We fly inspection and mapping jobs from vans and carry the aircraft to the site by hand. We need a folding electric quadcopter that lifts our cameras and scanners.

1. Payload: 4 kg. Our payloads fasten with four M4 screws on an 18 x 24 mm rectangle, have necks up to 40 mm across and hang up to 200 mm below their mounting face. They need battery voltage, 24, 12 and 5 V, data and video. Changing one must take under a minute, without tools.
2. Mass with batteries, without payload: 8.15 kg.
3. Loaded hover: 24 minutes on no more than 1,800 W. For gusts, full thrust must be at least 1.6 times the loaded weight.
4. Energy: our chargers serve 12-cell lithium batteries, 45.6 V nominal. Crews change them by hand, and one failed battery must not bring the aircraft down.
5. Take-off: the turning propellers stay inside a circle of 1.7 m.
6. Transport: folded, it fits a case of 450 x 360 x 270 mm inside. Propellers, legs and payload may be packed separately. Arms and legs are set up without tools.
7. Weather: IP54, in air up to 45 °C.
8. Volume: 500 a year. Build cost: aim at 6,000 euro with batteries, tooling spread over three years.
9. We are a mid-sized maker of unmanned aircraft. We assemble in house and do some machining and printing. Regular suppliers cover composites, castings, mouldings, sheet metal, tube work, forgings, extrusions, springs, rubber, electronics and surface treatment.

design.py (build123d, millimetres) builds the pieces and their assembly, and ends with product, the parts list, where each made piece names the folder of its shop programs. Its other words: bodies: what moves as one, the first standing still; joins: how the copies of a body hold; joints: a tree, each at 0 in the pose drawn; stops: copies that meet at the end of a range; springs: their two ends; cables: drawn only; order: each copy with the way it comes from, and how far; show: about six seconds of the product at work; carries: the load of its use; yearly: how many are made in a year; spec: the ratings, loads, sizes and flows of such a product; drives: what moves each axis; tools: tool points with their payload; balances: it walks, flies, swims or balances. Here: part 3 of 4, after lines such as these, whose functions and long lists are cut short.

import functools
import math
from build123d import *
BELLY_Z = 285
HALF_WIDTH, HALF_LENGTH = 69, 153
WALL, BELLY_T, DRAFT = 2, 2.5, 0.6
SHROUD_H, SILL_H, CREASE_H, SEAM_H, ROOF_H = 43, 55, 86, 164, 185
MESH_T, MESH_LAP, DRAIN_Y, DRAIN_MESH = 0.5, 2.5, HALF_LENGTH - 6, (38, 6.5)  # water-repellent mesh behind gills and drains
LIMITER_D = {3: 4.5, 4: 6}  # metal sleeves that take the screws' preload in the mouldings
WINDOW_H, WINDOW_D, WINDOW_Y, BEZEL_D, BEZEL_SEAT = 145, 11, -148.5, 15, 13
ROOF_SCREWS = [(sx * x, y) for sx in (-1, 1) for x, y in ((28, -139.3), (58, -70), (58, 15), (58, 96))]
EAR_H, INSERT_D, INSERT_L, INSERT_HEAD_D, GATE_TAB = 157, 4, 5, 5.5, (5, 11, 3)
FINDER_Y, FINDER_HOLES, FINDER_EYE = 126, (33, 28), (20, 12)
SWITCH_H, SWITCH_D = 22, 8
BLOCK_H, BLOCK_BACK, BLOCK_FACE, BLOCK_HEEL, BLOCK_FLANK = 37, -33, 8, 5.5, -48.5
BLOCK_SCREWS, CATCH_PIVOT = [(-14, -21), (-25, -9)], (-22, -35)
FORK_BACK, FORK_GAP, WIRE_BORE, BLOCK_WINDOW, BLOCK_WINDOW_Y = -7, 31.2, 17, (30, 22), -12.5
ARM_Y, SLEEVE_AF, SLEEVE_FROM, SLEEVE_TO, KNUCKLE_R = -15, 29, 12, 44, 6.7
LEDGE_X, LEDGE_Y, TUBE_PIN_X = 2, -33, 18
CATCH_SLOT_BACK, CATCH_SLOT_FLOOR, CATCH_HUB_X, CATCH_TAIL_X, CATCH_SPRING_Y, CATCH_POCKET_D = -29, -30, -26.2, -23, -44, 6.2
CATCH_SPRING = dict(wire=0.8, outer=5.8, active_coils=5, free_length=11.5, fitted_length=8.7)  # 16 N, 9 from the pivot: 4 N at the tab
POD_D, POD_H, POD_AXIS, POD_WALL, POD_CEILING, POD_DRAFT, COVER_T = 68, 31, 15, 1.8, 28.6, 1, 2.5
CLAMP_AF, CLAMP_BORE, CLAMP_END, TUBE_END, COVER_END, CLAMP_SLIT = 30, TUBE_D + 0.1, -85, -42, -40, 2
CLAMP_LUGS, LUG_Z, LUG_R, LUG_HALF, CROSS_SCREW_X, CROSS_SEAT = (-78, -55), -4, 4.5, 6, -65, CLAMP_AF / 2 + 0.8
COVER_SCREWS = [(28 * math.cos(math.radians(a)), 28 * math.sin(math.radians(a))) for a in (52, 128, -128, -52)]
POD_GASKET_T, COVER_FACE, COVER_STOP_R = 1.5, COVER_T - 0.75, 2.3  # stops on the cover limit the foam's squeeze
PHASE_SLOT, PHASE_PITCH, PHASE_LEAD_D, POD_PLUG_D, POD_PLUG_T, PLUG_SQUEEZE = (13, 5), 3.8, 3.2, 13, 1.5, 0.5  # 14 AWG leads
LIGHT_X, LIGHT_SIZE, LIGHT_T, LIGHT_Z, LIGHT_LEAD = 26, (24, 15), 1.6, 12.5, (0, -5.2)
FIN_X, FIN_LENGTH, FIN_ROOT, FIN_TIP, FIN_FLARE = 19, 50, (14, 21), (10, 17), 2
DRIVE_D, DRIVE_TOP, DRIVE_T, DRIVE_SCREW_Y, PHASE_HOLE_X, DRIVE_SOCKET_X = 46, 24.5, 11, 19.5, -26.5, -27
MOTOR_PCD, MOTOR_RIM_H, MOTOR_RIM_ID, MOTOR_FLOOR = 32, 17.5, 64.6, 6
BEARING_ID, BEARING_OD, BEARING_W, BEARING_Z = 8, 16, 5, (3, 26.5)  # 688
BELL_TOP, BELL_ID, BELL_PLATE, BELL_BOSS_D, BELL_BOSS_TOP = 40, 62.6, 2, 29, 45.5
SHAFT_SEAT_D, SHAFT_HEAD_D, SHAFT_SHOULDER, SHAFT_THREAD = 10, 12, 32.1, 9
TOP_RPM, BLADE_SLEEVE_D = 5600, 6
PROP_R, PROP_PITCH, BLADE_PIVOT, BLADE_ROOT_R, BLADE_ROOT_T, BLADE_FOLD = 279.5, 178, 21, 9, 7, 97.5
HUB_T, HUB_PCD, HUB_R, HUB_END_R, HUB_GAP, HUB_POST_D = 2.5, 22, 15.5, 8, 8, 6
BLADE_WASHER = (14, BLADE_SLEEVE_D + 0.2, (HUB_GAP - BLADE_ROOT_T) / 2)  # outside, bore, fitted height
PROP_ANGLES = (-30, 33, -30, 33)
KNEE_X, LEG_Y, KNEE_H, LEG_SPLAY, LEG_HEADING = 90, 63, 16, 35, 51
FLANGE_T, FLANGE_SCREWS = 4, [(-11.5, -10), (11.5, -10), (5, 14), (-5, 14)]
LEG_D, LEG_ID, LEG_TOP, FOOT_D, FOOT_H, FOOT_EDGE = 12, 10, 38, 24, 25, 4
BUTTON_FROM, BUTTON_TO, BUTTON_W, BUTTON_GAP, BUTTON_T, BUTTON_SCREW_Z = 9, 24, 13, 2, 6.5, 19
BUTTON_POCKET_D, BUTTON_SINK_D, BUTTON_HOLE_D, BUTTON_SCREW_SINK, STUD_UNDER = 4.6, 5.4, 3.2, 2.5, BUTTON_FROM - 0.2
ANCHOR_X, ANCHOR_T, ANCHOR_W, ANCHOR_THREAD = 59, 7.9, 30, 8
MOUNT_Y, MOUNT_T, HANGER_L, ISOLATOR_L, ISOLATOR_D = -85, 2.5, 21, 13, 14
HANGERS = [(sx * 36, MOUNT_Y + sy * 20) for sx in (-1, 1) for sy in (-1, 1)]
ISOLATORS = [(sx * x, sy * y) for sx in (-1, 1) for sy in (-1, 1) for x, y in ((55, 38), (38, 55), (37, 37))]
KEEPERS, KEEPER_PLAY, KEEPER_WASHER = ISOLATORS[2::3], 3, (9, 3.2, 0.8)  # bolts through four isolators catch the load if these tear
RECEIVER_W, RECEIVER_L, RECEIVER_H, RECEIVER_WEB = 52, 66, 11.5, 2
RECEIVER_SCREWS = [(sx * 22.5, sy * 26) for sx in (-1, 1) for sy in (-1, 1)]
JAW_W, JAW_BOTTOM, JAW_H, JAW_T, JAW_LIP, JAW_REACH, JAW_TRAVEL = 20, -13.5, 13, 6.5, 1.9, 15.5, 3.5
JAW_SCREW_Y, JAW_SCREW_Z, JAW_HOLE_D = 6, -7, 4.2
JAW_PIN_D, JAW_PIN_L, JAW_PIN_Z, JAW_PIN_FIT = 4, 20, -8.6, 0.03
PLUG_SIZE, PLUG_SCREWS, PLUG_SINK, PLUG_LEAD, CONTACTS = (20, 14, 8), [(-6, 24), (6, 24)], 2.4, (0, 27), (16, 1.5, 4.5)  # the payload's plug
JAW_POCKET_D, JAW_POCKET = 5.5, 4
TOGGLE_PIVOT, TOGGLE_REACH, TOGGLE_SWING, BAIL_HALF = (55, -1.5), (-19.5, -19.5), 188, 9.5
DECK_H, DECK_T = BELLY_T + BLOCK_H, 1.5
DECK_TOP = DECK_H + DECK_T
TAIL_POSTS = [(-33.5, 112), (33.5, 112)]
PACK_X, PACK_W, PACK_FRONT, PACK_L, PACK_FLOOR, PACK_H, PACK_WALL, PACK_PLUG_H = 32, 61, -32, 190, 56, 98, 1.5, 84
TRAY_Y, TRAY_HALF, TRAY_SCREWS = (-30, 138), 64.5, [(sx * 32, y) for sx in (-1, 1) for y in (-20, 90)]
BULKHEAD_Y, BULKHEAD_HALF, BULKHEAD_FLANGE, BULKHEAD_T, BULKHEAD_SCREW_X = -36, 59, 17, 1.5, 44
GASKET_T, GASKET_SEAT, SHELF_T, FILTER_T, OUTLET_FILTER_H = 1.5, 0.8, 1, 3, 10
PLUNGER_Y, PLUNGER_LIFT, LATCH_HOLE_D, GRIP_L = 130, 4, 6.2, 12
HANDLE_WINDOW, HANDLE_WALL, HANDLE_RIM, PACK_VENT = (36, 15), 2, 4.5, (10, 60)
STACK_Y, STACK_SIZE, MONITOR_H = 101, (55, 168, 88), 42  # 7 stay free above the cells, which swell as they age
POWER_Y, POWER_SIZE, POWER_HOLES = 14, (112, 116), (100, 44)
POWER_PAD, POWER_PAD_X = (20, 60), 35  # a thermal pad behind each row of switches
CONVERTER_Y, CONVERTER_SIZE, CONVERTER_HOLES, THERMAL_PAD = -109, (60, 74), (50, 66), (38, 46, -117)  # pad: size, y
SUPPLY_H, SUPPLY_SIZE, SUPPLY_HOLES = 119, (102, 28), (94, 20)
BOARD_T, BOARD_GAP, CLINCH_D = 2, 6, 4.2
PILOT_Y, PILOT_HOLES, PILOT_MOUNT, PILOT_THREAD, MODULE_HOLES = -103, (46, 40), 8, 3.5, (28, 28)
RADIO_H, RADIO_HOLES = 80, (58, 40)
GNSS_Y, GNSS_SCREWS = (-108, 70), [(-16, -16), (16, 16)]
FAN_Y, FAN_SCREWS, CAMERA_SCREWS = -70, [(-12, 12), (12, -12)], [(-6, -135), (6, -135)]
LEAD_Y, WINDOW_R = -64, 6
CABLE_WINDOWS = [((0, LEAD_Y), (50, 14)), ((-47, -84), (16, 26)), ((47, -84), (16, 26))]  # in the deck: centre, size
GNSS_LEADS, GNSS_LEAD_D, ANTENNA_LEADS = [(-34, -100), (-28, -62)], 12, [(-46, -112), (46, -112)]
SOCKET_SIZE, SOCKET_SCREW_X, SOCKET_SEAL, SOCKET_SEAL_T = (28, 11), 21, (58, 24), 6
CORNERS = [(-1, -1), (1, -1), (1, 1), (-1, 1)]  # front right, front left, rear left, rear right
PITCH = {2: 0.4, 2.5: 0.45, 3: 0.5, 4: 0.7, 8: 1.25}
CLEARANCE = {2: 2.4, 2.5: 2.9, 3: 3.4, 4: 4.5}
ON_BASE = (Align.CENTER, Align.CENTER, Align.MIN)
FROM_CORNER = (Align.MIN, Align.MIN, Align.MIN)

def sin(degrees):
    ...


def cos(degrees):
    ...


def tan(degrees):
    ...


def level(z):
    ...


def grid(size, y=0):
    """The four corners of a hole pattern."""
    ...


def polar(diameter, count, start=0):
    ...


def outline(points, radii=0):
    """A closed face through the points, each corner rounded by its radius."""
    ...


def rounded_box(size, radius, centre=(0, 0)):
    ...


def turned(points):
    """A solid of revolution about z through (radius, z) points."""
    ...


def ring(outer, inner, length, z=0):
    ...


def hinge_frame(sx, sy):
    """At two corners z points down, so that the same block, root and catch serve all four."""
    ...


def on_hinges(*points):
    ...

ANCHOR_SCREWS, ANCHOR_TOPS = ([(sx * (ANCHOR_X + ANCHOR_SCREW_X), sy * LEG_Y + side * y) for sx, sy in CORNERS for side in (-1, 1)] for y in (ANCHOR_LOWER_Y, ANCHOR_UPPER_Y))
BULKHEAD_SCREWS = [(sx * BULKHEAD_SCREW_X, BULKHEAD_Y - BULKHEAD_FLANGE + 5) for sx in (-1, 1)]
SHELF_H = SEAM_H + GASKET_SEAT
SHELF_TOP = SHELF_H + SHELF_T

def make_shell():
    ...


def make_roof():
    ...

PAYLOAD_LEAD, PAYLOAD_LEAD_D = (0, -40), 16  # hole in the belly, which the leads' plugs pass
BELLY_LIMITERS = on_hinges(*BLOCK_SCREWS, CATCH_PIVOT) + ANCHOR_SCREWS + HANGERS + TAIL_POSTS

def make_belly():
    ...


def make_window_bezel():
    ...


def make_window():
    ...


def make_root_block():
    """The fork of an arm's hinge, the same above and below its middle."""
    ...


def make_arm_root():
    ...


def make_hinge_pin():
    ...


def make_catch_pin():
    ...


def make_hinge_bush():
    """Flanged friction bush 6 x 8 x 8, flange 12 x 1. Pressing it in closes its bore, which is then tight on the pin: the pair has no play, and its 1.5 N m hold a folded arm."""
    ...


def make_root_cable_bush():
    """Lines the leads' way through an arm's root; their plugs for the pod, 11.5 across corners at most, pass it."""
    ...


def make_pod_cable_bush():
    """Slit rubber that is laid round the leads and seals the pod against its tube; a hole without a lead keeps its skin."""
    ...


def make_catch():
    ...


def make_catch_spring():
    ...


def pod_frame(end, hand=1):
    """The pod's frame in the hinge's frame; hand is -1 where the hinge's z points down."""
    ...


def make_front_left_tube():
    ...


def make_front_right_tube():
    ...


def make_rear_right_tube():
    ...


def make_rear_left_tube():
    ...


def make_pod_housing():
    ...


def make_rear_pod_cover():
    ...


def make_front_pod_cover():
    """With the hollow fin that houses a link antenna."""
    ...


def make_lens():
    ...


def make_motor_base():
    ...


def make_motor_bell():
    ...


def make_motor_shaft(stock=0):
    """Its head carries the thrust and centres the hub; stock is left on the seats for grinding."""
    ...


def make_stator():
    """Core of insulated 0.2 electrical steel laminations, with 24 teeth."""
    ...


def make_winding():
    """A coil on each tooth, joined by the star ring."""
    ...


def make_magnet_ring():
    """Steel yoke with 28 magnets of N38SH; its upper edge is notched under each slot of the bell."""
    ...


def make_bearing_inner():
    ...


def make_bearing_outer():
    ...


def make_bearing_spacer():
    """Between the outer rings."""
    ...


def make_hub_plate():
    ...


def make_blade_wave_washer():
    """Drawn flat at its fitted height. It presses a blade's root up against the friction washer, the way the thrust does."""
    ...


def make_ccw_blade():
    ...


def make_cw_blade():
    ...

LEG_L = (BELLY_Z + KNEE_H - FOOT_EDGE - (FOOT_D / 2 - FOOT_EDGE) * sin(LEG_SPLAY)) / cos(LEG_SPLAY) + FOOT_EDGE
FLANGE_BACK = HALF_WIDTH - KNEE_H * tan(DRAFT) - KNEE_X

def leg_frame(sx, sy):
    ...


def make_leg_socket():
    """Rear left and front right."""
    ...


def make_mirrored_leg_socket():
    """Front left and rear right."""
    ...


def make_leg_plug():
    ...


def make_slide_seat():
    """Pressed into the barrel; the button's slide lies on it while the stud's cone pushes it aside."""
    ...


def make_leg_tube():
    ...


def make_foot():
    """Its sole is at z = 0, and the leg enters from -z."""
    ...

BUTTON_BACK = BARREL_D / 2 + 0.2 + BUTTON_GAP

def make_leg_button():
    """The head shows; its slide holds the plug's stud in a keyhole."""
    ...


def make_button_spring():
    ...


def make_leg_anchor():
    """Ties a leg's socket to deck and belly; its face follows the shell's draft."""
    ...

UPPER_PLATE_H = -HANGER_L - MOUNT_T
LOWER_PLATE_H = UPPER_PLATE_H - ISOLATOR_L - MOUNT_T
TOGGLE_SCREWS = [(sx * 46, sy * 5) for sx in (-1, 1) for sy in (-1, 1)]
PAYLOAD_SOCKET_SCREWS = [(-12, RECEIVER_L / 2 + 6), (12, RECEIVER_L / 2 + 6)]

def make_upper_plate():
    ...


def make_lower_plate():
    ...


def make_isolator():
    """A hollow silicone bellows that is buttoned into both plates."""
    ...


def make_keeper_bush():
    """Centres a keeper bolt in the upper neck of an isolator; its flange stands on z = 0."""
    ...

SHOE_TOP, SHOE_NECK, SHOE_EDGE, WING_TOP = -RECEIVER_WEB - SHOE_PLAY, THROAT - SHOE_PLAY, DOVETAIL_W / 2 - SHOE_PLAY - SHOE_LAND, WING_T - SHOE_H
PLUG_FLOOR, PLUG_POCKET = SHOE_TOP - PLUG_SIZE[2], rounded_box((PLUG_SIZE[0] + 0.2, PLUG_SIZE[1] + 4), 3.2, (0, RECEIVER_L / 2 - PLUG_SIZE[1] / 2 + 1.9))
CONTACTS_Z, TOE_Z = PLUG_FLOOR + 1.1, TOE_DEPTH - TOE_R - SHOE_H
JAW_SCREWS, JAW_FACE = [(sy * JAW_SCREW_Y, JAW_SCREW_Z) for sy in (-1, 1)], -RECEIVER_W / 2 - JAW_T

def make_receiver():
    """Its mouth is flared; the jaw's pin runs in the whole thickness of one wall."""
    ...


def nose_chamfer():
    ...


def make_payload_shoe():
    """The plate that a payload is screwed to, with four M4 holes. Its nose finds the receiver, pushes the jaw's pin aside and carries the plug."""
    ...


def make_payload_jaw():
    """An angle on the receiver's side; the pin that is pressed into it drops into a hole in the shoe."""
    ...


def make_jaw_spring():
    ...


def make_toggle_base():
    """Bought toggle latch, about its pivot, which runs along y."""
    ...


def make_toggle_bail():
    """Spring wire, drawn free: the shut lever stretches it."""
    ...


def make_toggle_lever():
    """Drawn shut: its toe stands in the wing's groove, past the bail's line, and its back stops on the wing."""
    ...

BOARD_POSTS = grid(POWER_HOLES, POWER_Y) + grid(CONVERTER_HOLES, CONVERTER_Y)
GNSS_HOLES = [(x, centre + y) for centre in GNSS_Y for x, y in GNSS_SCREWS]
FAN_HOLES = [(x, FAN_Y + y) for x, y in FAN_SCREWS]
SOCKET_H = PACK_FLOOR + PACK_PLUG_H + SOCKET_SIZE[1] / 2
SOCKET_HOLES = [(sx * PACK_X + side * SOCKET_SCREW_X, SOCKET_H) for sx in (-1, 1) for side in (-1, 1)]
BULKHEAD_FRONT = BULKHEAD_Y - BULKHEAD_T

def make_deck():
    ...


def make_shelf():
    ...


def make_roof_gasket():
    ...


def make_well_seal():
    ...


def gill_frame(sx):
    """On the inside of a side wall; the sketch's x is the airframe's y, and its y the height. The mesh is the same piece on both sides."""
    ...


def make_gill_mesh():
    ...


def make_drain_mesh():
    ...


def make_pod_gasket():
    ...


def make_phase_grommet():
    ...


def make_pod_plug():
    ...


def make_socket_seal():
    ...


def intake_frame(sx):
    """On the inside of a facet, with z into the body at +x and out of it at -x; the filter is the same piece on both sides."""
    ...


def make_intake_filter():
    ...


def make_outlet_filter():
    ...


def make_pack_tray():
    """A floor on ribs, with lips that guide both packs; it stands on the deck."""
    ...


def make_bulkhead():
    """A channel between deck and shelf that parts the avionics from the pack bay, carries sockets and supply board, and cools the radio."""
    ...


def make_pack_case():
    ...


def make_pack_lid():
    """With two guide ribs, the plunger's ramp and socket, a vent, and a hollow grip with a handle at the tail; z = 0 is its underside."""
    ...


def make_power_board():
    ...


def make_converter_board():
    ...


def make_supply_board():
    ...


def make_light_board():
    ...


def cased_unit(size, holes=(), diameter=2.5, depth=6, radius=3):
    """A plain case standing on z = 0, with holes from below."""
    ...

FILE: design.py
def make_cell_stack():
    """Twelve pouch cells, with foam tape between them."""
    width, length, height = STACK_SIZE
    with BuildPart() as part:
        Box(width - 2, length - 4, height, align=ON_BASE)
        with Locations(*[(0, 0, 0.2 + k * height / 12) for k in range(12)]):
            Box(width, length, 6.9, align=ON_BASE)
    return part.part


def make_pack_monitor():
    """It stands on the case's front wall, clear of the cells."""
    with BuildPart() as part:
        Box(46, 76, 1.6, align=ON_BASE)
        with Locations(*[(x, y, 1.6) for x in (-12, 0, 12) for y in (-22, -12, 12, 22)], (0, 0, 1.6)):
            Box(8, 7, 2, align=ON_BASE)
    return part.part


def make_pack_plug():
    """Its mating face is at y = 0; its funnels and the pins' tips find each other from 2 aside."""
    width, height = SOCKET_SIZE
    with BuildPart() as part:
        Box(width, 14, height, align=(Align.CENTER, Align.MIN, Align.CENTER))
        with Locations(Plane.XZ):
            with Locations((-8, 0), (8, 0)):
                add(turned([(0, 0), (3, 0), (2.05, -2), (2.05, -10), (0, -10)]), mode=Mode.SUBTRACT)
    return part.part


def make_pack_socket():
    """Its flange bears on the bulkhead at y = 0."""
    width, height = SOCKET_SIZE
    nose = PACK_FRONT - BULKHEAD_FRONT
    with BuildPart() as part:
        with Locations((0, -10, 0)):
            Box(width, nose + 10, height, align=(Align.CENTER, Align.MIN, Align.CENTER))
        Box(2 * SOCKET_SCREW_X + 7, 3, height + 3, align=(Align.CENTER, Align.MAX, Align.CENTER))
        with Locations(Plane.XZ):
            with Locations((-8, 0, -nose), (8, 0, -nose)):
                add(turned([(0, 0), (2, 0), (2, -6), (0.9, -8.5), (0, -8.5)]))
            with Locations((-SOCKET_SCREW_X, 0), (SOCKET_SCREW_X, 0)):
                Hole(CLEARANCE[2.5] / 2)
    return part.part


def make_plunger_body():
    """Indexing plunger M8; pulled and turned, its knob stays up. Its collar stands on z = 0."""
    with BuildPart() as part:
        with BuildSketch():
            RegularPolygon(5, 6, major_radius=False)
        extrude(amount=6)
        Cylinder(4, 11, align=(Align.CENTER, Align.CENTER, Align.CENTER))
        Hole(2.52)
    return part.part


def make_plunger_knob():
    with BuildPart() as part:
        add(turned([(0, -10.3), (2, -10.3), (2.5, -9.8), (2.5, 6), (5, 6), (5, 9), (9, 11.5), (9, 14), (8, 15), (0, 15)]))
    return part.part


def make_pilot_carrier():
    with BuildPart() as part:
        add(cased_unit((PILOT_HOLES[0] + 8, PILOT_HOLES[1] + 12, 3), grid(PILOT_HOLES), CLEARANCE[3]))
        Box(38, PILOT_HOLES[1] + 12, 12, align=ON_BASE)
        Box(PILOT_HOLES[0] + 8, 28, 12, align=ON_BASE)
        with Locations(*grid(MODULE_HOLES)):
            Hole(CLEARANCE[2.5] / 2)
    return part.part


def make_autopilot():
    return cased_unit((38, 38, 22), grid(MODULE_HOLES), radius=4)


def make_radio():
    with BuildPart() as part:
        add(cased_unit((RADIO_HOLES[0] + 7, RADIO_HOLES[1] + 7, 3), grid(RADIO_HOLES), CLEARANCE[2.5]))
        Box(50, RADIO_HOLES[1] + 7, 11, align=ON_BASE)
        with GridLocations(5, 0, 10, 1):
            Box(1.5, RADIO_HOLES[1] + 7, 15, align=ON_BASE)
    return part.part


def make_gnss_receiver():
    with BuildPart() as part:
        add(cased_unit((40, 40, 6), GNSS_SCREWS))
        Box(25, 25, 9.5, align=ON_BASE)
    return part.part


def make_fan():
    with BuildPart() as part:
        add(cased_unit((30, 30, 10), FAN_SCREWS, depth=10))
        Hole(14)
        Cylinder(7, 10, align=ON_BASE)
        with Locations(*[Rot(0, 0, k * 72) * Pos(10.2, 0, 5) * Rot(35, 0, 0) for k in range(5)]):
            Box(8, 8, 0.8)
    return part.part


def make_camera():
    """In its hanger; the lens looks toward -y, and z = 0 is the shelf's underside."""
    drop = SHELF_H - WINDOW_H
    with BuildPart() as part:
        with Locations((0, 0, -drop - 9.5)):
            Box(19, 14, drop + 9.5, align=ON_BASE)
        with Locations(Plane.XZ):
            with Locations((0, -drop)):
                Cylinder(5.5, 9.5, align=ON_BASE)
        with Locations(*[(x, 0) for x, _ in CAMERA_SCREWS]):
            Cylinder(1.25, 12, mode=Mode.SUBTRACT)
    return part.part


def make_range_finder():
    with BuildPart() as part:
        add(cased_unit((FINDER_HOLES[0] + 7, FINDER_HOLES[1] + 7, 12), grid(FINDER_HOLES), 3, 8))
        with BuildSketch():
            RectangleRounded(FINDER_EYE[0] - 0.6, FINDER_EYE[1] - 0.6, 1.8)
        extrude(amount=-2)
    return part.part


def make_payload_socket():
    """Its sprung contacts stand in an insulating nose that enters the plug; the shoe stops on the housing round it."""
    with BuildPart() as part:
        add(cased_unit((32, 12, 11), [(x, 0) for x, _ in PAYLOAD_SOCKET_SCREWS], radius=1))
        with Locations((0, -6, -CONTACTS_Z)):
            Box(*CONTACTS, align=(Align.CENTER, Align.MAX, Align.MAX))
    return part.part


def make_payload_plug():
    """The insulating mate of the socket, as it lies in the shoe; its contact pads are the floor of the recess, and its leads go down to the payload."""
    (width, length, height), (across, deep, high) = PLUG_SIZE, CONTACTS
    with BuildPart() as part:
        extrude(level(PLUG_FLOOR) * outline(grid((width, length), (RECEIVER_L - length) / 2), [3.2, 3.2, 0, 0]), height - 0.2)
        add(nose_chamfer(), mode=Mode.SUBTRACT)
        with Locations((0, RECEIVER_L / 2, CONTACTS_Z - 0.3)):
            Box(across + 0.8, deep, high + 0.6, align=(Align.CENTER, Align.MAX, Align.MIN), mode=Mode.SUBTRACT)
        with Locations(*[(x, y, SHOE_TOP) for x, y in PLUG_SCREWS]):
            CounterBoreHole(CLEARANCE[2.5] / 2, 2.6, PLUG_SINK)
    return part.part


def make_motor_drive():
    """A round drive on an aluminium plate. Under its tongue are the keyed sockets for power (XT30) and CAN; on it those for the phase leads' pins, which also back the grommet."""
    with BuildPart() as part:
        add(turned([(0, -DRIVE_T), (DRIVE_D / 2, -DRIVE_T), (DRIVE_D / 2, 0), (0, 0)]))
        with Locations((PHASE_HOLE_X - 2.5, -PHASE_SLOT[0] / 2, -3.5)):
            Box(10, PHASE_SLOT[0], 1.6, align=FROM_CORNER)
            Box(5, PHASE_SLOT[0], POD_CEILING - DRIVE_TOP + 3.4, align=FROM_CORNER)
        with Locations((DRIVE_SOCKET_X, -5.5, -DRIVE_T)):
            Box(7, 11, 7, align=FROM_CORNER)
        with Locations((0, -DRIVE_SCREW_Y), (0, DRIVE_SCREW_Y)):
            Hole(CLEARANCE[2.5] / 2)
    return part.part


def make_antenna():
    return cased_unit((2, 10, FIN_LENGTH + 3), radius=0.5)


def make_power_button():
    """Its bezel stands on z = 0."""
    with BuildPart() as part:
        add(turned([(0, -14), (SWITCH_D / 2, -14), (SWITCH_D / 2, 0), (5.5, 0), (5.5, 0.8), (4.5, 1.5), (3, 1.5), (3, 2.2), (0, 2.2)]))
        with Locations((-1.5, 0, -18), (1.5, 0, -18)):
            Box(0.5, 2.4, 4, align=ON_BASE)
    return part.part


def grommet(hole, bore, sheet):
    r, lip = hole / 2, hole / 2 + 1
    with BuildPart() as part:
        add(turned([(bore / 2, -1), (lip, -1), (lip, 0), (r, 0), (r, sheet), (lip, sheet), (lip, sheet + 1), (bore / 2, sheet + 1)]))
    return part.part


def edge_trim(size):
    """Rubber channel, laid round a window of the deck."""
    grown = lambda by: rounded_box([side + 2 * by for side in size], WINDOW_R + by)
    with BuildPart() as part:
        extrude(grown(0), DECK_T)
        for z in (-1, DECK_T):
            extrude(level(z) * grown(1.5), 1)
        extrude(level(-1) * grown(-1), DECK_T + 2, mode=Mode.SUBTRACT)
    return part.part


# ---------------------------------------------------------------- Standard parts

BUTTON_HEADS = {2.5: (4.7, 1.4, 1.5), 3: (5.7, 1.65, 2), 4: (7.6, 2.2, 2.5)}  # ISO 7380: across, high, key


@functools.cache
def screw(d, length):
    """ISO 7380."""
    across, high, key = BUTTON_HEADS[d]
    head = [(across / 2, 0.15 * high), (0.45 * across, 0.42 * high), (0.36 * across, 0.72 * high), (0.23 * across, high)]
    with BuildPart() as part:
        add(turned([(0, -length), (0.39 * d, -length), (d / 2, 0.12 * d - length), (d / 2, 0), (across / 2, 0), *head, (0, high)]))
        with BuildSketch(level(high)):
            RegularPolygon(key / 2, 6, major_radius=False)
        extrude(amount=-0.6 * high, mode=Mode.SUBTRACT)
    return part.part


@functools.cache
def dowel(d, length):
    """ISO 2338."""
    with BuildPart() as part:
        add(turned([(0, 0), (d / 2 - 0.2, 0), (d / 2, 0.5), (d / 2, length - 0.5), (d / 2 - 0.2, length), (0, length)]))
    return part.part


@functools.cache
def shoulder_screw(d, thread, shoulder_d, shoulder, head_d, head):
    """Its shoulder stands on z = 0."""
    top = shoulder + head
    with BuildPart() as part:
        add(turned([(0, -thread), (0.4 * d, -thread), (d / 2, 0.4 - thread), (d / 2, 0), (shoulder_d / 2, 0), (shoulder_d / 2, shoulder), (head_d / 2, shoulder), (head_d / 2, top - 0.4), (head_d / 2 - 0.4, top), (0, top)]))
        with BuildSketch(level(top)):
            RegularPolygon(1, 6, major_radius=False)
        extrude(amount=-head * 2 / 3, mode=Mode.SUBTRACT)
    return part.part


@functools.cache
def limiter(d, length):
    """A knurled compression limiter, as long as its wall is thick."""
    return ring(LIMITER_D[d], d + 0.2, length)


def make_tapping_screw():
    with BuildPart() as part:
        add(turned([(0, -9.5), (0.3, -9.5), (1.45, -7.2), (1.45, 0), (2.75, 0), (2.75, 1.4), (1.8, 2.4), (0, 2.4)]))
    return part.part

@functools.cache
def nut(d, across, high, collar=0):
    with BuildPart() as part:
        with BuildSketch():
            RegularPolygon(across / 2, 6, major_radius=False)
        extrude(amount=high)
        if collar:
            with Locations((0, 0, high)):
                Cone(0.47 * across, 0.4 * across, collar, align=ON_BASE)
        Hole(d / 2)
    return part.part


@functools.cache
def headed_insert():
    """Its head carries the shelf and limits the gasket's squeeze."""
    with BuildPart() as part:
        add([ring(INSERT_D, 3, INSERT_L, -INSERT_L), ring(INSERT_HEAD_D, 3, GASKET_SEAT, -GASKET_SEAT)])
    return part.part


def clinch_nut(d):
    """Its body stands on the sheet at z = 0."""
    with BuildPart() as part:
        add([ring(6.3, d, 1.5), ring(CLINCH_D, d, 0.9, -0.9)])
    return part.part


@functools.cache
def standoff(length, stud=0, round_d=0):
    """M3, 5.5 across flats, tapped from below; a stud or a second thread at the top. With round_d it is a rubber mount."""
    with BuildPart() as part:
        with BuildSketch():
            Circle(round_d / 2) if round_d else RegularPolygon(2.75, 6, major_radius=False)
        extrude(amount=length)
        with Locations((0, 0, length)):
            Cylinder(1.5, stud, align=ON_BASE) if stud else Cylinder(1.5, 20, mode=Mode.SUBTRACT)
        Cylinder(1.5, PILOT_THREAD if round_d else min(length - 1, 10), align=ON_BASE, mode=Mode.SUBTRACT)
    return part.part


# ---------------------------------------------------------------- Where everything stands

UP, DOWN, FORWARD, REARWARD, OUTWARD = (0, 0, 1), (0, 0, -1), (0, -1, 0), (0, 1, 0), (1, 0, 0)
ENDS = ["front", "front", "rear", "rear"]
HANDS = [-sx * sy for sx, sy in CORNERS]
SIDES = (-1, 1)


def facing(point, way):
    return Plane(point, z_dir=way).location


def seats(frames, points, z, way=UP):
    """Places at one height in each of the frames, with their z along way: a screw's head lies that way."""
    return [frame * facing((x, y, z), way) for frame in frames for x, y in points]


BODY = Pos(0, 0, BELLY_Z)
HINGES = [BODY * hinge_frame(*corner).location for corner in CORNERS]
PODS = [hinge * pod_frame(end, hand).location for hinge, end, hand in zip(HINGES, ENDS, HANDS)]
MOTORS = [pod * Pos(0, 0, POD_H) for pod in PODS]
ROTORS = [Pos(motor.position) * Rot(0, 0, angle) for motor, angle in zip(MOTORS, PROP_ANGLES)]
HUB_Z = BELL_BOSS_TOP + HUB_T
BLADES = [rotor * Rot(0, 0, turn) * Pos(BLADE_PIVOT, 0, HUB_Z + HUB_GAP / 2) for rotor in ROTORS for turn in (0, 180)]
LIGHTS = [pod * Plane((LIGHT_X, 0, LIGHT_Z), x_dir=(0, 1, 0), z_dir=(1, 0, 0)).location for pod in PODS]
LEGS = [BODY * leg_frame(*corner).location for corner in CORNERS]
MOUNT = BODY * Pos(0, MOUNT_Y, LOWER_PLATE_H)
TOGGLE_BASES = [MOUNT * Rot(0, 0, turn) * Pos(TOGGLE_PIVOT[0], 0, TOGGLE_PIVOT[1]) for turn in (0, 180)]
TOGGLES = [TOGGLE_BASES[0], TOGGLE_BASES[1] * Rot(0, -TOGGLE_SWING, 0)]
PACKS = [BODY * Pos(sx * PACK_X, PACK_FRONT, PACK_FLOOR) for sx in SIDES]
SOCKETS = [BODY * Pos(sx * PACK_X, BULKHEAD_FRONT, SOCKET_H) for sx in SIDES]
PLUNGERS = [BODY * Pos(sx * PACK_X, PLUNGER_Y, SHELF_TOP) for sx in SIDES]
POWER_BOARD = BODY * Pos(0, POWER_Y, DECK_H - BOARD_GAP) * Rot(0, 180, 0)
CONVERTER_BOARD = BODY * Pos(0, CONVERTER_Y, DECK_H - BOARD_GAP) * Rot(0, 180, 0)
PILOT = BODY * Pos(0, PILOT_Y, DECK_TOP + PILOT_MOUNT)
RADIO = BODY * Plane((0, BULKHEAD_FRONT, RADIO_H), x_dir=(1, 0, 0), z_dir=FORWARD).location
WINDOW = BODY * facing((0, WINDOW_Y, WINDOW_H), FORWARD)
SWITCH = BODY * facing((0, HALF_LENGTH - 0.2, SWITCH_H), REARWARD)
SUPPLY_BOARD = BODY * Plane((0, BULKHEAD_FRONT - BOARD_GAP, SUPPLY_H), x_dir=(1, 0, 0), z_dir=FORWARD).location
MONITOR = Plane((0, PACK_WALL + (PACK_H - PACK_WALL - MONITOR_H) * tan(DRAFT), MONITOR_H), x_dir=(-1, 0, 0), z_dir=(0, cos(DRAFT), sin(DRAFT))).location
WALL_SEATS = [BODY * facing((sx * (HALF_WIDTH - WALL - (KNEE_H + z) * tan(DRAFT)), sy * LEG_Y + y, KNEE_H + z), (sx, 0, 0)) for sx in SIDES for sy in SIDES for y, z in FLANGE_SCREWS]
JAW_SEATS = [MOUNT * facing((JAW_FACE + JAW_POCKET, sy * JAW_SCREW_Y, JAW_SCREW_Z), (-1, 0, 0)) for sy in SIDES]
BUTTON_SEATS = [leg * facing((BUTTON_BACK - BUTTON_GAP, 0, BUTTON_SCREW_Z), (1, 0, 0)) for leg in LEGS]
CATCH_SEATS = [hinge * facing((CATCH_TAIL_X - CATCH_SPRING["fitted_length"], CATCH_SPRING_Y, 0), (1, 0, 0)) for hinge in HINGES]
FLANGE_SEATS = [BODY * facing((sx * (KNEE_X + FLANGE_BACK + FLANGE_T - 1), sy * (LEG_Y + y), KNEE_H + z), (sx, 0, 0)) for sx, sy in CORNERS for y, z in FLANGE_SCREWS]
CLAMP_SEAT = LUG_HALF - 0.1
KEEPER_TOP, KEEPER_FOOT = 2 * MOUNT_T + ISOLATOR_L + 1.5, -1.5 - KEEPER_PLAY  # the inner faces of the bush's flange and of the washer

if __name__ == "__main__":
    hub_plate, friction_washer, hub_post = make_hub_plate(), ring(*BLADE_WASHER), ring(HUB_POST_D, 3.2, HUB_GAP)
    assembly = Compound(children=[
        BODY * make_shell(),  # Shell-1
        BODY * make_roof(),  # Roof-1
        BODY * make_belly(),  # Belly-1
        WINDOW * make_window_bezel(),  # Window bezel-1
        WINDOW * Pos(0, 0, -0.5) * make_window(),  # Window-1
        *[BODY * intake_frame(sx).location * make_intake_filter() for sx in SIDES],  # Intake filter
        *[BODY * gill_frame(sx).location * make_gill_mesh() for sx in SIDES],  # Gill mesh
        BODY * Pos(0, DRAIN_Y, BELLY_T) * make_drain_mesh(),  # Drain mesh-1
        *[place * limiter(3, WALL) for place in seats([BODY], on_hinges(*BLOCK_SCREWS, CATCH_PIVOT), DECK_TOP) + WALL_SEATS],  # Shell limiter
        *[place * limiter(4, WALL) for place in seats([BODY], on_hinges((0, 0)), DECK_TOP)],  # Upper hinge limiter
        *[place * limiter(3, BELLY_T) for place in seats([BODY], BELLY_LIMITERS, 0)],  # Belly limiter
        *[place * limiter(4, BELLY_T) for place in seats([BODY], on_hinges((0, 0)), 0)],  # Lower hinge limiter
        *[BODY * Pos(0, 0, SHELF_TOP + z) * Rot(0, turn, 0) * make_outlet_filter() for z, turn in ((OUTLET_FILTER_H, 180), (0, 0))],  # Outlet filter
        *[place * headed_insert() for place in seats([BODY], ROOF_SCREWS, SHELF_H)],  # Roof insert
        *[place * screw(3, 8) for place in seats([BODY], ROOF_SCREWS, SHELF_TOP + WALL)],  # Roof screw
        BODY * Pos(0, 0, (SEAM_H + SHELF_H - GASKET_T) / 2) * make_roof_gasket(),  # Roof gasket-1
        SWITCH * make_power_button(),  # Power button-1
        SWITCH * Pos(0, 0, -WALL - 4.1) * nut(8, 13, 4),  # Button nut-1
        BODY * Pos(0, 0, DECK_H) * make_deck(),  # Deck-1
        *[place * clinch_nut(3) for place in seats([BODY], BOARD_POSTS, DECK_TOP) + seats([BODY], grid(PILOT_HOLES, PILOT_Y), DECK_H, DOWN)],  # Deck nut
        BODY * Pos(0, LEAD_Y, DECK_H) * edge_trim(CABLE_WINDOWS[0][1]),  # Long edge trim-1
        *[BODY * Pos(*centre, DECK_H) * edge_trim(size) for centre, size in CABLE_WINDOWS[1:]],  # Edge trim
        *[place * grommet(9, 5, DECK_T) for place in seats([BODY], ANTENNA_LEADS, DECK_H)],  # Deck grommet
        BODY * Pos(0, 0, DECK_TOP) * make_pack_tray(),  # Pack tray-1
        *[place * make_tapping_screw() for place in seats([BODY], TRAY_SCREWS, DECK_H, DOWN)],  # Tray screw
        BODY * make_bulkhead(),  # Bulkhead-1
        *[place * clinch_nut(3) for place in seats([BODY], BULKHEAD_SCREWS, DECK_TOP + BULKHEAD_T) + seats([BODY], BULKHEAD_SCREWS, SHELF_H - BULKHEAD_T, DOWN)],  # Flange nut
        *[BODY * facing((x, BULKHEAD_Y, h), REARWARD) * clinch_nut(2.5) for x, h in SOCKET_HOLES + grid(RADIO_HOLES, RADIO_H)],  # Web nut
        *[BODY * facing((x, BULKHEAD_Y, h), REARWARD) * clinch_nut(3) for x, h in grid(SUPPLY_HOLES, SUPPLY_H)],  # Supply nut
        *[place * screw(3, 5) for place in seats([BODY], BULKHEAD_SCREWS, DECK_H, DOWN) + seats([BODY], BULKHEAD_SCREWS, SHELF_TOP)],  # Bulkhead screw
        *[place * make_pack_socket() for place in SOCKETS],  # Pack socket
        *[place * Pos(0, BULKHEAD_T) * Rot(-90, 0, 0) * make_socket_seal() for place in SOCKETS],  # Socket seal
        *[BODY * facing((x, BULKHEAD_FRONT - 3, h), FORWARD) * screw(2.5, 6) for x, h in SOCKET_HOLES],  # Socket screw
        RADIO * make_radio(),  # Radio-1
        *[place * screw(2.5, 6) for place in seats([RADIO], grid(RADIO_HOLES), 3)],  # Radio screw
        *[place * standoff(PILOT_MOUNT, 4, 8) for place in seats([PILOT], grid(PILOT_HOLES), 0, DOWN)],  # Pilot mount
        PILOT * make_pilot_carrier(),  # Pilot carrier-1
        PILOT * Pos(0, 0, 12) * make_autopilot(),  # Autopilot-1
        *[place * screw(2.5, 16) for place in seats([PILOT], grid(MODULE_HOLES), 0, DOWN)],  # Module screw
        *[place * screw(3, 6) for place in seats([PILOT], grid(PILOT_HOLES), 3)],  # Pilot screw
        *[place * standoff(BOARD_GAP, 4) for place in seats([BODY], BOARD_POSTS, DECK_H - BOARD_GAP) + seats([SUPPLY_BOARD], grid(SUPPLY_HOLES), 0, DOWN)],  # Board post
        POWER_BOARD * make_power_board(),  # Power board-1
        CONVERTER_BOARD * make_converter_board(),  # Converter board-1
        BODY * Pos(0, THERMAL_PAD[2], DECK_H - BOARD_GAP) * cased_unit((*THERMAL_PAD[:2], BOARD_GAP), radius=1),  # Thermal pad-1
        *[BODY * Pos(sx * POWER_PAD_X, POWER_Y, DECK_H - BOARD_GAP) * cased_unit((*POWER_PAD, BOARD_GAP), radius=1) for sx in SIDES],  # Power pad
        SUPPLY_BOARD * make_supply_board(),  # Supply board-1
        *[place * screw(3, 6) for place in seats([BODY], BOARD_POSTS, DECK_H - BOARD_GAP - BOARD_T, DOWN) + seats([SUPPLY_BOARD], grid(SUPPLY_HOLES), BOARD_T)],  # Board screw
        *[place * standoff(BLOCK_H) for place in seats([BODY], HANGERS + TAIL_POSTS, BELLY_T)],  # Deck post
        *[BODY * Pos(sx * ANCHOR_X, sy * LEG_Y, BELLY_T) * Rot(0, 0, 90 - 90 * sx) * make_leg_anchor() for sx, sy in CORNERS],  # Leg anchor
        *[place * screw(3, 8) for place in seats([BODY], HANGERS + TAIL_POSTS + ANCHOR_TOPS, DECK_TOP)],  # Deck screw
        BODY * Pos(0, 0, SHELF_H) * make_shelf(),  # Shelf-1
        *[place * grommet(GNSS_LEAD_D, 10, SHELF_T) for place in seats([BODY], GNSS_LEADS, SHELF_H)],  # Shelf grommet
        *[BODY * Pos(0, y, SHELF_TOP) * make_gnss_receiver() for y in GNSS_Y],  # GNSS receiver
        BODY * Pos(0, FAN_Y, SHELF_H - 10) * make_fan(),  # Fan-1
        BODY * Pos(0, CAMERA_SCREWS[0][1], SHELF_H) * make_camera(),  # Camera-1
        *[place * screw(2.5, 6) for place in seats([BODY], GNSS_HOLES, SHELF_H, DOWN) + seats([BODY], FAN_HOLES + CAMERA_SCREWS, SHELF_TOP)],  # Shelf screw
        *[place * make_plunger_body() for place in PLUNGERS],  # Plunger body
        *[place * make_plunger_knob() for place in PLUNGERS],  # Plunger knob
        *[place * Pos(0, 0, -SHELF_T - 4) * nut(8, 13, 4) for place in PLUNGERS],  # Plunger nut
        *[place * make_well_seal() for place in PLUNGERS],  # Well seal
        BODY * Pos(0, FINDER_Y, BELLY_T) * make_range_finder(),  # Range finder-1
        BODY * Pos(*PAYLOAD_LEAD) * grommet(PAYLOAD_LEAD_D, 9, BELLY_T),  # Grommet-1
        *[place * screw(3, 8) for place in seats([BODY], grid(FINDER_HOLES, FINDER_Y) + TAIL_POSTS + on_hinges(*BLOCK_SCREWS, CATCH_PIVOT), 0, DOWN)],  # Belly screw
        *[place * screw(3, 8) for place in seats([BODY], ANCHOR_SCREWS, 0, DOWN)],  # Anchor screw
        # Packs
        *[place * make_pack_case() for place in PACKS],  # Pack case
        *[place * Pos(0, 0, PACK_H - PACK_WALL) * make_pack_lid() for place in PACKS],  # Pack lid
        *[place * Pos(0, STACK_Y, PACK_WALL) * make_cell_stack() for place in PACKS],  # Cell stack
        *[place * MONITOR * make_pack_monitor() for place in PACKS],  # Pack monitor
        *[place * Pos(*PACK_VENT, PACK_H) * turned([(0, 0), (5, 0), (5, 0.3), (0, 0.3)]) for place in PACKS],  # Pack vent
        *[place * Pos(0, 0, SOCKET_H - PACK_FLOOR) * make_pack_plug() for place in PACKS],  # Pack plug
        # Hinges
        *[place * make_root_block() for place in HINGES],  # Root block
        *[place * screw(3, 10) for place in seats([BODY], on_hinges(*BLOCK_SCREWS, CATCH_PIVOT), SHROUD_H)],  # Shroud screw
        *[place * make_hinge_pin() for place in HINGES],  # Hinge pin
        *[place * screw(4, 10) for place in seats([BODY], on_hinges((0, 0)), SHROUD_H) + seats([BODY], on_hinges((0, 0)), 0, DOWN)],  # Hinge screw
        *[place * Pos(*CATCH_PIVOT) * make_catch_pin() for place in HINGES],  # Catch pin
        *[place * Pos(*CATCH_PIVOT) * make_catch() for place in HINGES],  # Catch
        *[place * make_catch_spring() for place in CATCH_SEATS],  # Catch spring
        *[place * make_arm_root() for place in HINGES],  # Arm root
        *[place * Rot(turn, 0, 0) * Pos(0, 0, SLEEVE_AF / 2) * make_hinge_bush() for place in HINGES for turn in (0, 180)],  # Hinge bush
        *[place * facing((FORK_BACK, ARM_Y, 0), OUTWARD) * make_root_cable_bush() for place in HINGES],  # Root cable bush
        *[place * facing((TUBE_PIN_X, ARM_Y + SLEEVE_AF / 2, 0), FORWARD) * dowel(3, 6) for place in HINGES],  # Tube pin
        HINGES[0] * make_front_right_tube(),  # Front right tube-1
        HINGES[1] * make_front_left_tube(),  # Front left tube-1
        HINGES[2] * make_rear_left_tube(),  # Rear left tube-1
        HINGES[3] * make_rear_right_tube(),  # Rear right tube-1
        # Pods
        *[place * make_pod_housing() for place in PODS],  # Pod housing
        *[place * Pos(TUBE_END + 0.5, 0, POD_AXIS) * make_pod_cable_bush() for place in PODS],  # Pod cable bush
        *[place * facing((x, -CLAMP_SEAT, LUG_Z), FORWARD) * screw(3, 16) for place in PODS for x in CLAMP_LUGS],  # Clamp screw
        *[place * facing((x, CLAMP_SEAT, LUG_Z), REARWARD) * nut(3, 5.5, 2.4, 1.6) for place in PODS for x in CLAMP_LUGS],  # Clamp nut
        *[place * facing((CROSS_SCREW_X, sy * CROSS_SEAT, POD_AXIS), (0, sy, 0)) * screw(3, 5) for place in PODS for sy in SIDES],  # Cross screw
        *[place * Pos(0, 0, DRIVE_TOP) * make_motor_drive() for place in PODS],  # Motor drive
        *[place * screw(2.5, 16) for place in seats(PODS, [(0, -DRIVE_SCREW_Y), (0, DRIVE_SCREW_Y)], DRIVE_TOP - DRIVE_T, DOWN)],  # Drive screw
        *[place * make_lens() for place in PODS[:2]],  # Green lens
        *[place * make_lens() for place in PODS[2:]],  # Red lens
        *[place * make_light_board() for place in LIGHTS],  # Light board
        *[place * Pos(0, 0, (COVER_FACE + COVER_T - POD_GASKET_T) / 2) * make_pod_gasket() for place in PODS],  # Pod gasket
        *[place * Pos(PHASE_HOLE_X, 0, POD_CEILING) * make_phase_grommet() for place in PODS],  # Phase grommet
        *[place * Pos(0, 0, POD_CEILING) * make_pod_plug() for place in PODS],  # Pod plug
        *[place * make_front_pod_cover() for place in PODS[:2]],  # Front pod cover
        *[place * make_rear_pod_cover() for place in PODS[2:]],  # Rear pod cover
        *[place * Pos(FIN_X + 1.5, 0, 1.5 - FIN_LENGTH) * make_antenna() for place in PODS[:2]],  # Antenna
        *[place * screw(2.5, 8) for place in seats(PODS, COVER_SCREWS, 0.8, DOWN)],  # Cover screw
        # Motors and propellers
        *[place * make_motor_base() for place in MOTORS],  # Motor base
        *[place * screw(4, 8) for place in seats(PODS, polar(MOTOR_PCD, 4, 45), POD_CEILING, DOWN)],  # Motor screw
        *[place * make_stator() for place in MOTORS],  # Stator
        *[place * make_winding() for place in MOTORS],  # Winding
        *[place * make_bearing_outer() for motor in MOTORS for z in BEARING_Z for place in [motor * Pos(0, 0, z)]],  # Bearing outer ring
        *[place * make_bearing_inner() for motor in ROTORS for z in BEARING_Z for place in [motor * Pos(0, 0, z)]],  # Bearing inner ring
        *[place * Pos(0, 0, BEARING_Z[0] + BEARING_W) * make_bearing_spacer() for place in MOTORS],  # Bearing spacer
        *[place * make_motor_bell() for place in ROTORS],  # Motor bell
        *[place * make_magnet_ring() for place in ROTORS],  # Magnet ring
        *[place * make_motor_shaft() for place in ROTORS],  # Motor shaft
        *[place * ring(10.4, 8.2, 0.6, SHAFT_SHOULDER - 0.6) for place in ROTORS],  # Wave washer
        *[place * ring(10.4, 4.3, 1, BEARING_Z[0] - 1) for place in ROTORS],  # Thrust washer
        *[place * screw(4, 8) for place in seats(ROTORS, [(0, 0)], BEARING_Z[0] - 1, DOWN)],  # Shaft screw
        *[place * Pos(0, 0, z) * hub_plate for place in ROTORS for z in (BELL_BOSS_TOP, HUB_Z + HUB_GAP)],  # Hub plate
        *[place * hub_post for place in seats(ROTORS, polar(HUB_PCD, 4, 45), HUB_Z)],  # Hub post
        *[place * screw(3, 20) for place in seats(ROTORS, polar(HUB_PCD, 4, 45), HUB_Z + HUB_GAP + HUB_T)],  # Hub screw
        *[place * make_ccw_blade() for place in BLADES[0:2] + BLADES[4:6]],  # CCW blade
        *[place * make_cw_blade() for place in BLADES[2:4] + BLADES[6:8]],  # CW blade
        *[place * Pos(0, 0, BLADE_ROOT_T / 2) * friction_washer for place in BLADES],  # Friction washer
        *[place * Pos(0, 0, -HUB_GAP / 2) * make_blade_wave_washer() for place in BLADES],  # Blade wave washer
        *[place * ring(BLADE_SLEEVE_D, 4.1, HUB_GAP, -HUB_GAP / 2) for place in BLADES],  # Blade sleeve
        *[place * facing((0, 0, -HUB_GAP / 2 - HUB_T), DOWN) * screw(4, 20) for place in BLADES],  # Blade bolt
        *[place * Pos(0, 0, HUB_GAP / 2 + HUB_T) * nut(4, 7, 3.2, 1.8) for place in BLADES],  # Blade nut
        # Legs
        *[BODY * Rot(0, 0, turn) * Pos(KNEE_X, LEG_Y, KNEE_H) * make_leg_socket() for turn in (180, 0)],  # Leg socket
        *[BODY * Rot(0, 0, turn) * Pos(KNEE_X, -LEG_Y, KNEE_H) * make_mirrored_leg_socket() for turn in (0, 180)],  # Mirrored leg socket
        *[place * screw(3, 12) for place in FLANGE_SEATS],  # Flange screw
        *[place * make_leg_button() for place in LEGS],  # Leg button
        *[place * make_button_spring() for place in BUTTON_SEATS],  # Button spring
        *[place * shoulder_screw(2, 3.5, 3, BUTTON_GAP + BUTTON_T - BUTTON_SCREW_SINK, 5, 2) for place in BUTTON_SEATS],  # Button screw
        *[place * make_slide_seat() for place in LEGS],  # Slide seat
        *[place * make_leg_plug() for place in LEGS],  # Leg plug
        *[place * Pos(0, 0, LEG_TOP) * make_leg_tube() for place in LEGS],  # Leg tube
        *[place * Pos(0, 0, LEG_L) * make_foot() for place in LEGS],  # Foot
        # Payload mount
        *[place * standoff(HANGER_L, 8) for place in seats([BODY], HANGERS, -HANGER_L)],  # Hanger
        *[place * screw(3, 8) for place in seats([BODY], HANGERS, UPPER_PLATE_H, DOWN)],  # Hanger screw
        BODY * Pos(0, MOUNT_Y, UPPER_PLATE_H) * make_upper_plate(),  # Upper plate-1
        *[place * make_isolator() for place in seats([MOUNT], ISOLATORS, MOUNT_T)],  # Isolator
        *[place * make_keeper_bush() for place in seats([MOUNT], KEEPERS, KEEPER_TOP)],  # Keeper bush
        *[place * ring(*KEEPER_WASHER) for place in seats([MOUNT], KEEPERS, KEEPER_FOOT, DOWN)],  # Keeper washer
        *[place * screw(3, 30) for place in seats([MOUNT], KEEPERS, KEEPER_TOP + KEEPER_WASHER[2])],  # Keeper screw
        *[place * nut(3, 5.5, 2.4, 1.6) for place in seats([MOUNT], KEEPERS, KEEPER_FOOT - KEEPER_WASHER[2], DOWN)],  # Keeper nut
        MOUNT * make_lower_plate(),  # Lower plate-1
        MOUNT * make_receiver(),  # Receiver-1
        *[place * screw(3, 8) for place in seats([MOUNT], RECEIVER_SCREWS, MOUNT_T)],  # Receiver screw
        MOUNT * Pos(0, PAYLOAD_SOCKET_SCREWS[0][1], 0) * Rot(0, 180, 0) * make_payload_socket(),  # Payload socket-1
        *[place * screw(2.5, 6) for place in seats([MOUNT], PAYLOAD_SOCKET_SCREWS + TOGGLE_SCREWS, MOUNT_T)],  # Mount screw
        MOUNT * make_payload_shoe(),  # Payload shoe-1
        MOUNT * make_payload_plug(),  # Payload plug-1
        *[place * screw(2.5, 10) for place in seats([MOUNT], PLUG_SCREWS, SHOE_TOP - PLUG_SINK)],  # Plug screw
        MOUNT * make_payload_jaw(),  # Payload jaw-1
        MOUNT * facing((JAW_FACE, 0, JAW_PIN_Z), OUTWARD) * dowel(JAW_PIN_D, JAW_PIN_L),  # Jaw pin-1
        *[place * make_jaw_spring() for place in JAW_SEATS],  # Jaw spring
        *[place * Pos(0, 0, JAW_POCKET - JAW_T) * shoulder_screw(3, 6, 4, JAW_T + JAW_TRAVEL, 7, 3) for place in JAW_SEATS],  # Jaw screw
        *[place * make_toggle_base() for place in TOGGLE_BASES],  # Toggle base
        *[place * make_toggle_bail() for place in TOGGLES],  # Toggle bail
        *[place * make_toggle_lever() for place in TOGGLES],  # Toggle lever
    ])


# ---------------------------------------------------------------- The product


def point(place, x=0, y=0, z=0):
    return [round(v, 3) for v in (place * Pos(x, y, z)).position]


def way(place, x, y, z):
    return [round(v, 5) for v in ((place * Pos(x, y, z)).position - place.position).normalized()]


def move(place, x, y, z):
    return [round(v, 3) for v in (place * Pos(x, y, z)).position - place.position]


def of(name, k, each=1):
    """The copies of a piece that belong to the k-th corner or side, counted from 0."""
    return [f"{name}-{k * each + n + 1}" for n in range(each)]


def one(name, k=0):
    return f"{name}-{k + 1}"


def span(name, first, last):
    return [f"{name}-{n}" for n in range(first, last + 1)]


def put(copies, source=None, travel=30, **words):
    return {"put": [copies] if isinstance(copies, str) else copies, **({"from": list(source), "travel": travel} if source else {}), **words}


def made(name, material, finish, **words):
    return {name: {"folder": name.lower().replace(" ", "_"), "material": material, "finish": finish, **words}}


def bought(name, what, finish=None, grams=None, material=None, **words):
    return {name: {"bought": what, **{key: value for key, value in dict(finish=finish, grams=grams, material=material).items() if value}, **words}}


def tapped(d, points, z0, z1, male=False):
    return [{"male": male, "d": d, "pitch": PITCH[d], "from": [x, y, z0], "to": [x, y, z1]} for x, y in points]


GREY, BLACK, ANODISED, RED, SILVER = "#44474c plastic", "#161718 plastic", "#26272a anodised", "#c8242b anodised", "stainless steel"
ALUMINIUM, SHEET, HARDENED, NYLON = "aluminium 6061-T6", "aluminium 5052-H32", "stainless steel 420", "PA6-GF30"
CORNER_NAMES = ["front right", "front left", "rear left", "rear right"]

TUBES = [f"{name.capitalize()} tube" for name in CORNER_NAMES]
MOTOR_SET = "frameless outrunner motor 6214, 24 slots, 28 poles, 160 rpm/V, 48 V 1200 W"
PLUNGER_SET, TOGGLE_SET = "sealed indexing plunger M8, pin 5, sprung, with rest position", "sprung toggle latch with wire bail"
CENTRE = [(0, 0)]

pieces = {
    **made("Shell", "ASA", GREY), **made("Roof", "ASA", GREY), **made("Belly", NYLON, "#303236 plastic"),
    **made("Window bezel", ALUMINIUM, ANODISED), **bought("Window", "glass window 11 x 1.5", "clear", 0.4, "glass"),
    **made("Intake filter", "foam", "#34363a plastic"), **made("Outlet filter", "foam", "#0c0c0c plastic"), **made("Roof gasket", "foam", "black rubber"),
    **made("Deck", ALUMINIUM, ANODISED), **made("Shelf", SHEET, "aluminium"), **made("Bulkhead", SHEET, "aluminium"), **made("Pack tray", NYLON, BLACK),
    **made("Leg anchor", ALUMINIUM, "aluminium"), **made("Power board", "FR4", "green plastic"), **made("Converter board", "FR4", "green plastic"), **made("Light board", "FR4", "white plastic"),
    **made("Supply board", "FR4", "green plastic"), **made("Gill mesh", "fabric", "#0c0c0c plastic"), **made("Drain mesh", "fabric", "#0c0c0c plastic"), **made("Well seal", "foam", "black rubber"),
    **made("Pack case", "PC-ABS V0", BLACK), **made("Pack lid", "PC-ABS V0", BLACK),
    **made("Root block", ALUMINIUM, ANODISED), **made("Arm root", ALUMINIUM, "#35373b anodised"), **made("Catch", "aluminium 7075-T6", RED), **made("Catch spring", "stainless steel 304", SILVER),
    **made("Hinge pin", HARDENED, SILVER), **made("Catch pin", HARDENED, SILVER),
    **{name: piece for tube in TUBES for name, piece in made(tube, ALUMINIUM, "#1b1c1e anodised").items()},
    **made("Pod housing", "aluminium A380", "#2c2e31 paint"), **made("Front pod cover", "ASA", "#2c2e31 plastic"), **made("Rear pod cover", "ASA", "#2c2e31 plastic"), **made("Pod gasket", "foam", "black rubber"),
    **made("Phase grommet", "silicone", "black rubber"), **made("Pod plug", "silicone", "black rubber"), **made("Socket seal", "foam", "black rubber"),
    "Green lens": {"folder": "lens", "material": "PC", "finish": "#8cf550 plastic"}, "Red lens": {"folder": "lens", "material": "PC", "finish": "#e0302a plastic"},
    **made("Motor base", ALUMINIUM, ANODISED), **made("Motor bell", ALUMINIUM, ANODISED), **made("Motor shaft", HARDENED, SILVER), **made("Bearing spacer", ALUMINIUM, "aluminium"), **made("Hub plate", "aluminium 7075-T6", ANODISED),
    **made("Leg socket", "aluminium A380", "#2c2e31 paint"), **made("Mirrored leg socket", "aluminium A380", "#2c2e31 paint"), **made("Leg plug", ALUMINIUM, ANODISED), **made("Leg button", ALUMINIUM, RED),
    **made("Button spring", "stainless steel 304", SILVER), **made("Slide seat", "acetal (POM)", BLACK), **made("Foot", "rubber EPDM", "black rubber"),
    **made("Upper plate", ALUMINIUM, "#1b1c1e anodised"), **made("Lower plate", ALUMINIUM, "#1b1c1e anodised"), **made("Receiver", ALUMINIUM, "#1b1c1e anodised"), **made("Payload shoe", ALUMINIUM, "#1b1c1e anodised"),
    **made("Payload jaw", ALUMINIUM, RED), **made("Jaw spring", "stainless steel 304", SILVER),
    **bought("Stator", MOTOR_SET, "steel", 154, "steel"), **bought("Winding", MOTOR_SET, "copper", 45, "copper"), **bought("Magnet ring", MOTOR_SET, ANODISED, 54, "steel"),
    **bought("Bearing outer ring", "BEARING 688"), **bought("Bearing inner ring", "BEARING 688"),
    **bought("Wave washer", "wave washer 8.2 x 10.4, free height 1.2", "steel", 0.1, "spring steel"), **bought("Thrust washer", "washer 4.3 x 10.4 x 1", SILVER, 0.5, "stainless steel 304"),
    **bought("Motor drive", "sensorless motor drive 12S 60 A, CAN, with current limit, plug-in leads and 5 V light output", "#1c3f6e paint", 32, "aluminium"),
    **bought("CCW blade", "folding propeller blade 22 x 7 CCW, carbon-filled nylon", "#2b2c2f plastic", 26, NYLON), **bought("CW blade", "folding propeller blade 22 x 7 CW, carbon-filled nylon", "#2b2c2f plastic", 26, NYLON),
    **bought("Friction washer", "PTFE washer 6.2 x 14 x 0.5", BLACK, 0.2, "PTFE"), **bought("Hub post", "aluminium spacer 3.2 x 6 x 8", ANODISED, 0.5, "aluminium"),
    **bought("Blade sleeve", "ground steel spacer sleeve 4.1 x 6 x 8", SILVER, 0.9, "stainless steel 303"),
    **bought("Blade wave washer", "wave washer 6.2 x 14, one bow, strip 0.3, free height 0.9", SILVER, 0.3, "stainless spring steel 301"),
    **bought("Shell limiter", "knurled compression limiter M3, 4.5 x 2", SILVER, 0.13, "stainless steel 303"), **bought("Belly limiter", "knurled compression limiter M3, 4.5 x 2.5", "blackened steel", 0.16, "stainless steel 303"),
    **bought("Upper hinge limiter", "knurled compression limiter M4, 6 x 2", SILVER, 0.23, "stainless steel 303"), **bought("Lower hinge limiter", "knurled compression limiter M4, 6 x 2.5", SILVER, 0.29, "stainless steel 303"),
    **bought("Thermal pad", "self-adhesive acrylic thermal gap pad 38 x 46 x 6, 3 W/m K", "#7f93a8 plastic", 22), **bought("Pack vent", "self-adhesive membrane vent 10 on polyester backing", "white plastic", 0.05, "PET"),
    **bought("Power pad", "self-adhesive acrylic thermal gap pad 20 x 60 x 6, 3 W/m K", "#7f93a8 plastic", 15),
    **bought("Hinge bush", "flanged polymer friction bush 6 x 8 x 8, preloaded, 0.75 N m", BLACK, 0.3, "acetal (POM)"), **bought("Leg tube", "roll-wrapped carbon tube 12 x 10", "#1b1c1e plastic", 17, "carbon fibre"),
    **bought("Antenna", "dipole antenna 900 MHz and 2.4 GHz", "green plastic", 3), **bought("Radio", "data and video radio 900 MHz and 2.4 GHz, 12 V 8 W", "#1c3f6e paint", 70, "aluminium"),
    **bought("Pilot carrier", "autopilot carrier board in its case, two 5 V inputs, one relay output", BLACK, 38),
    **bought("Autopilot", "autopilot module with three inertial units, 5 V 3 W", "#1f5fb0 paint", 35, threads=tapped(2.5, grid(MODULE_HOLES), 0, 6)),
    **bought("GNSS receiver", "RTK satellite receiver with patch antenna, CAN, 5 V 0.7 W", "#d9cfb4 plastic", 24, threads=tapped(2.5, GNSS_SCREWS, 0, 6)),
    **bought("Fan", "fan 30 x 10, 5 V 1 W", BLACK, 7, threads=tapped(2.5, FAN_SCREWS, 10, 0)),
    **bought("Camera", "pilot's camera 19 x 19 with hanger, 5 V 1 W", BLACK, 12, threads=tapped(2.5, [(x, 0) for x, _ in CAMERA_SCREWS], 0, -6)),
    **bought("Range finder", "laser range finder, 5 V 0.7 W", BLACK, 18, threads=tapped(3, grid(FINDER_HOLES), 0, 8)),
    **bought("Cell stack", "lithium polymer cell stack 12S 8 Ah, 45.6 V, 365 Wh", "aluminium", 1540), **bought("Pack monitor", "battery protection board 12S 100 A for parallel packs, with ideal-diode switch, fuse, precharge, thermistor and CAN", "green plastic", 30),
    **bought("Pack plug", "blind-mate battery plug 100 A with CAN contacts", "#d8a820 plastic", 10), **bought("Pack socket", "blind-mate battery socket 100 A with CAN contacts", "#d8a820 plastic", 12),
    **bought("Payload socket", "payload socket with 24 sprung contacts", BLACK, 8, threads=tapped(2.5, [(x, 0) for x, _ in PAYLOAD_SOCKET_SCREWS], 0, 6)),
    **bought("Payload plug", "payload plug with 24 contact pads", BLACK, 4),
    **bought("Plunger body", PLUNGER_SET, SILVER, 4, "stainless steel 303", threads=tapped(8, CENTRE, 0, -5.5, True)), **bought("Plunger knob", PLUNGER_SET, RED, 4),
    **bought("Toggle base", TOGGLE_SET, ANODISED, 2, "aluminium", threads=tapped(2.5, [(x - TOGGLE_PIVOT[0], y) for x, y in TOGGLE_SCREWS[2:]], 1.5, -1.5)),
    **bought("Toggle bail", TOGGLE_SET, SILVER, 1.4, "stainless spring steel 301", flexible=True), **bought("Toggle lever", TOGGLE_SET, RED, 5, "aluminium"),
    **bought("Jaw screw", "shoulder screw 4 x 10, M3", SILVER, 2, "stainless steel 303", threads=tapped(3, CENTRE, 0, -6, True)), **bought("Jaw pin", "ISO2338 4x20", SILVER),
    **bought("Button screw", "shoulder screw 3 x 6, M2", SILVER, 0.7, "stainless steel 303", threads=tapped(2, CENTRE, 0, -3.5, True)),
    **bought("Root cable bush", "nylon cable bush 14.4 x 16.8 x 20", BLACK, 1.3, "PA6"), **bought("Pod cable bush", "slit rubber cable bush 17 x 4, four holes", "black rubber", 1, "rubber"),
    **bought("Isolator", "silicone isolator 14 x 13, 0.4 kg", "black rubber", 1.8, "silicone"),
    **bought("Edge trim", "rubber edge channel for 1.5 sheet, 74 long", "black rubber", 0.7, "rubber"), **bought("Long edge trim", "rubber edge channel for 1.5 sheet, 118 long", "black rubber", 1.1, "rubber"),
    **bought("Grommet", "slit rubber grommet 9 x 16 for 2.5 wall", "black rubber", 1, "rubber"), **bought("Deck grommet", "rubber grommet 5 x 9 for 1.5 sheet", "black rubber", 0.3, "rubber"),
    **bought("Shelf grommet", "rubber grommet 10 x 12 for 1 sheet", "black rubber", 0.3, "rubber"),
    **bought("Deck nut", "CLINCH M3", SILVER), **bought("Flange nut", "CLINCH M3", SILVER), **bought("Web nut", "CLINCH M2.5", SILVER), **bought("Supply nut", "CLINCH M3", SILVER),
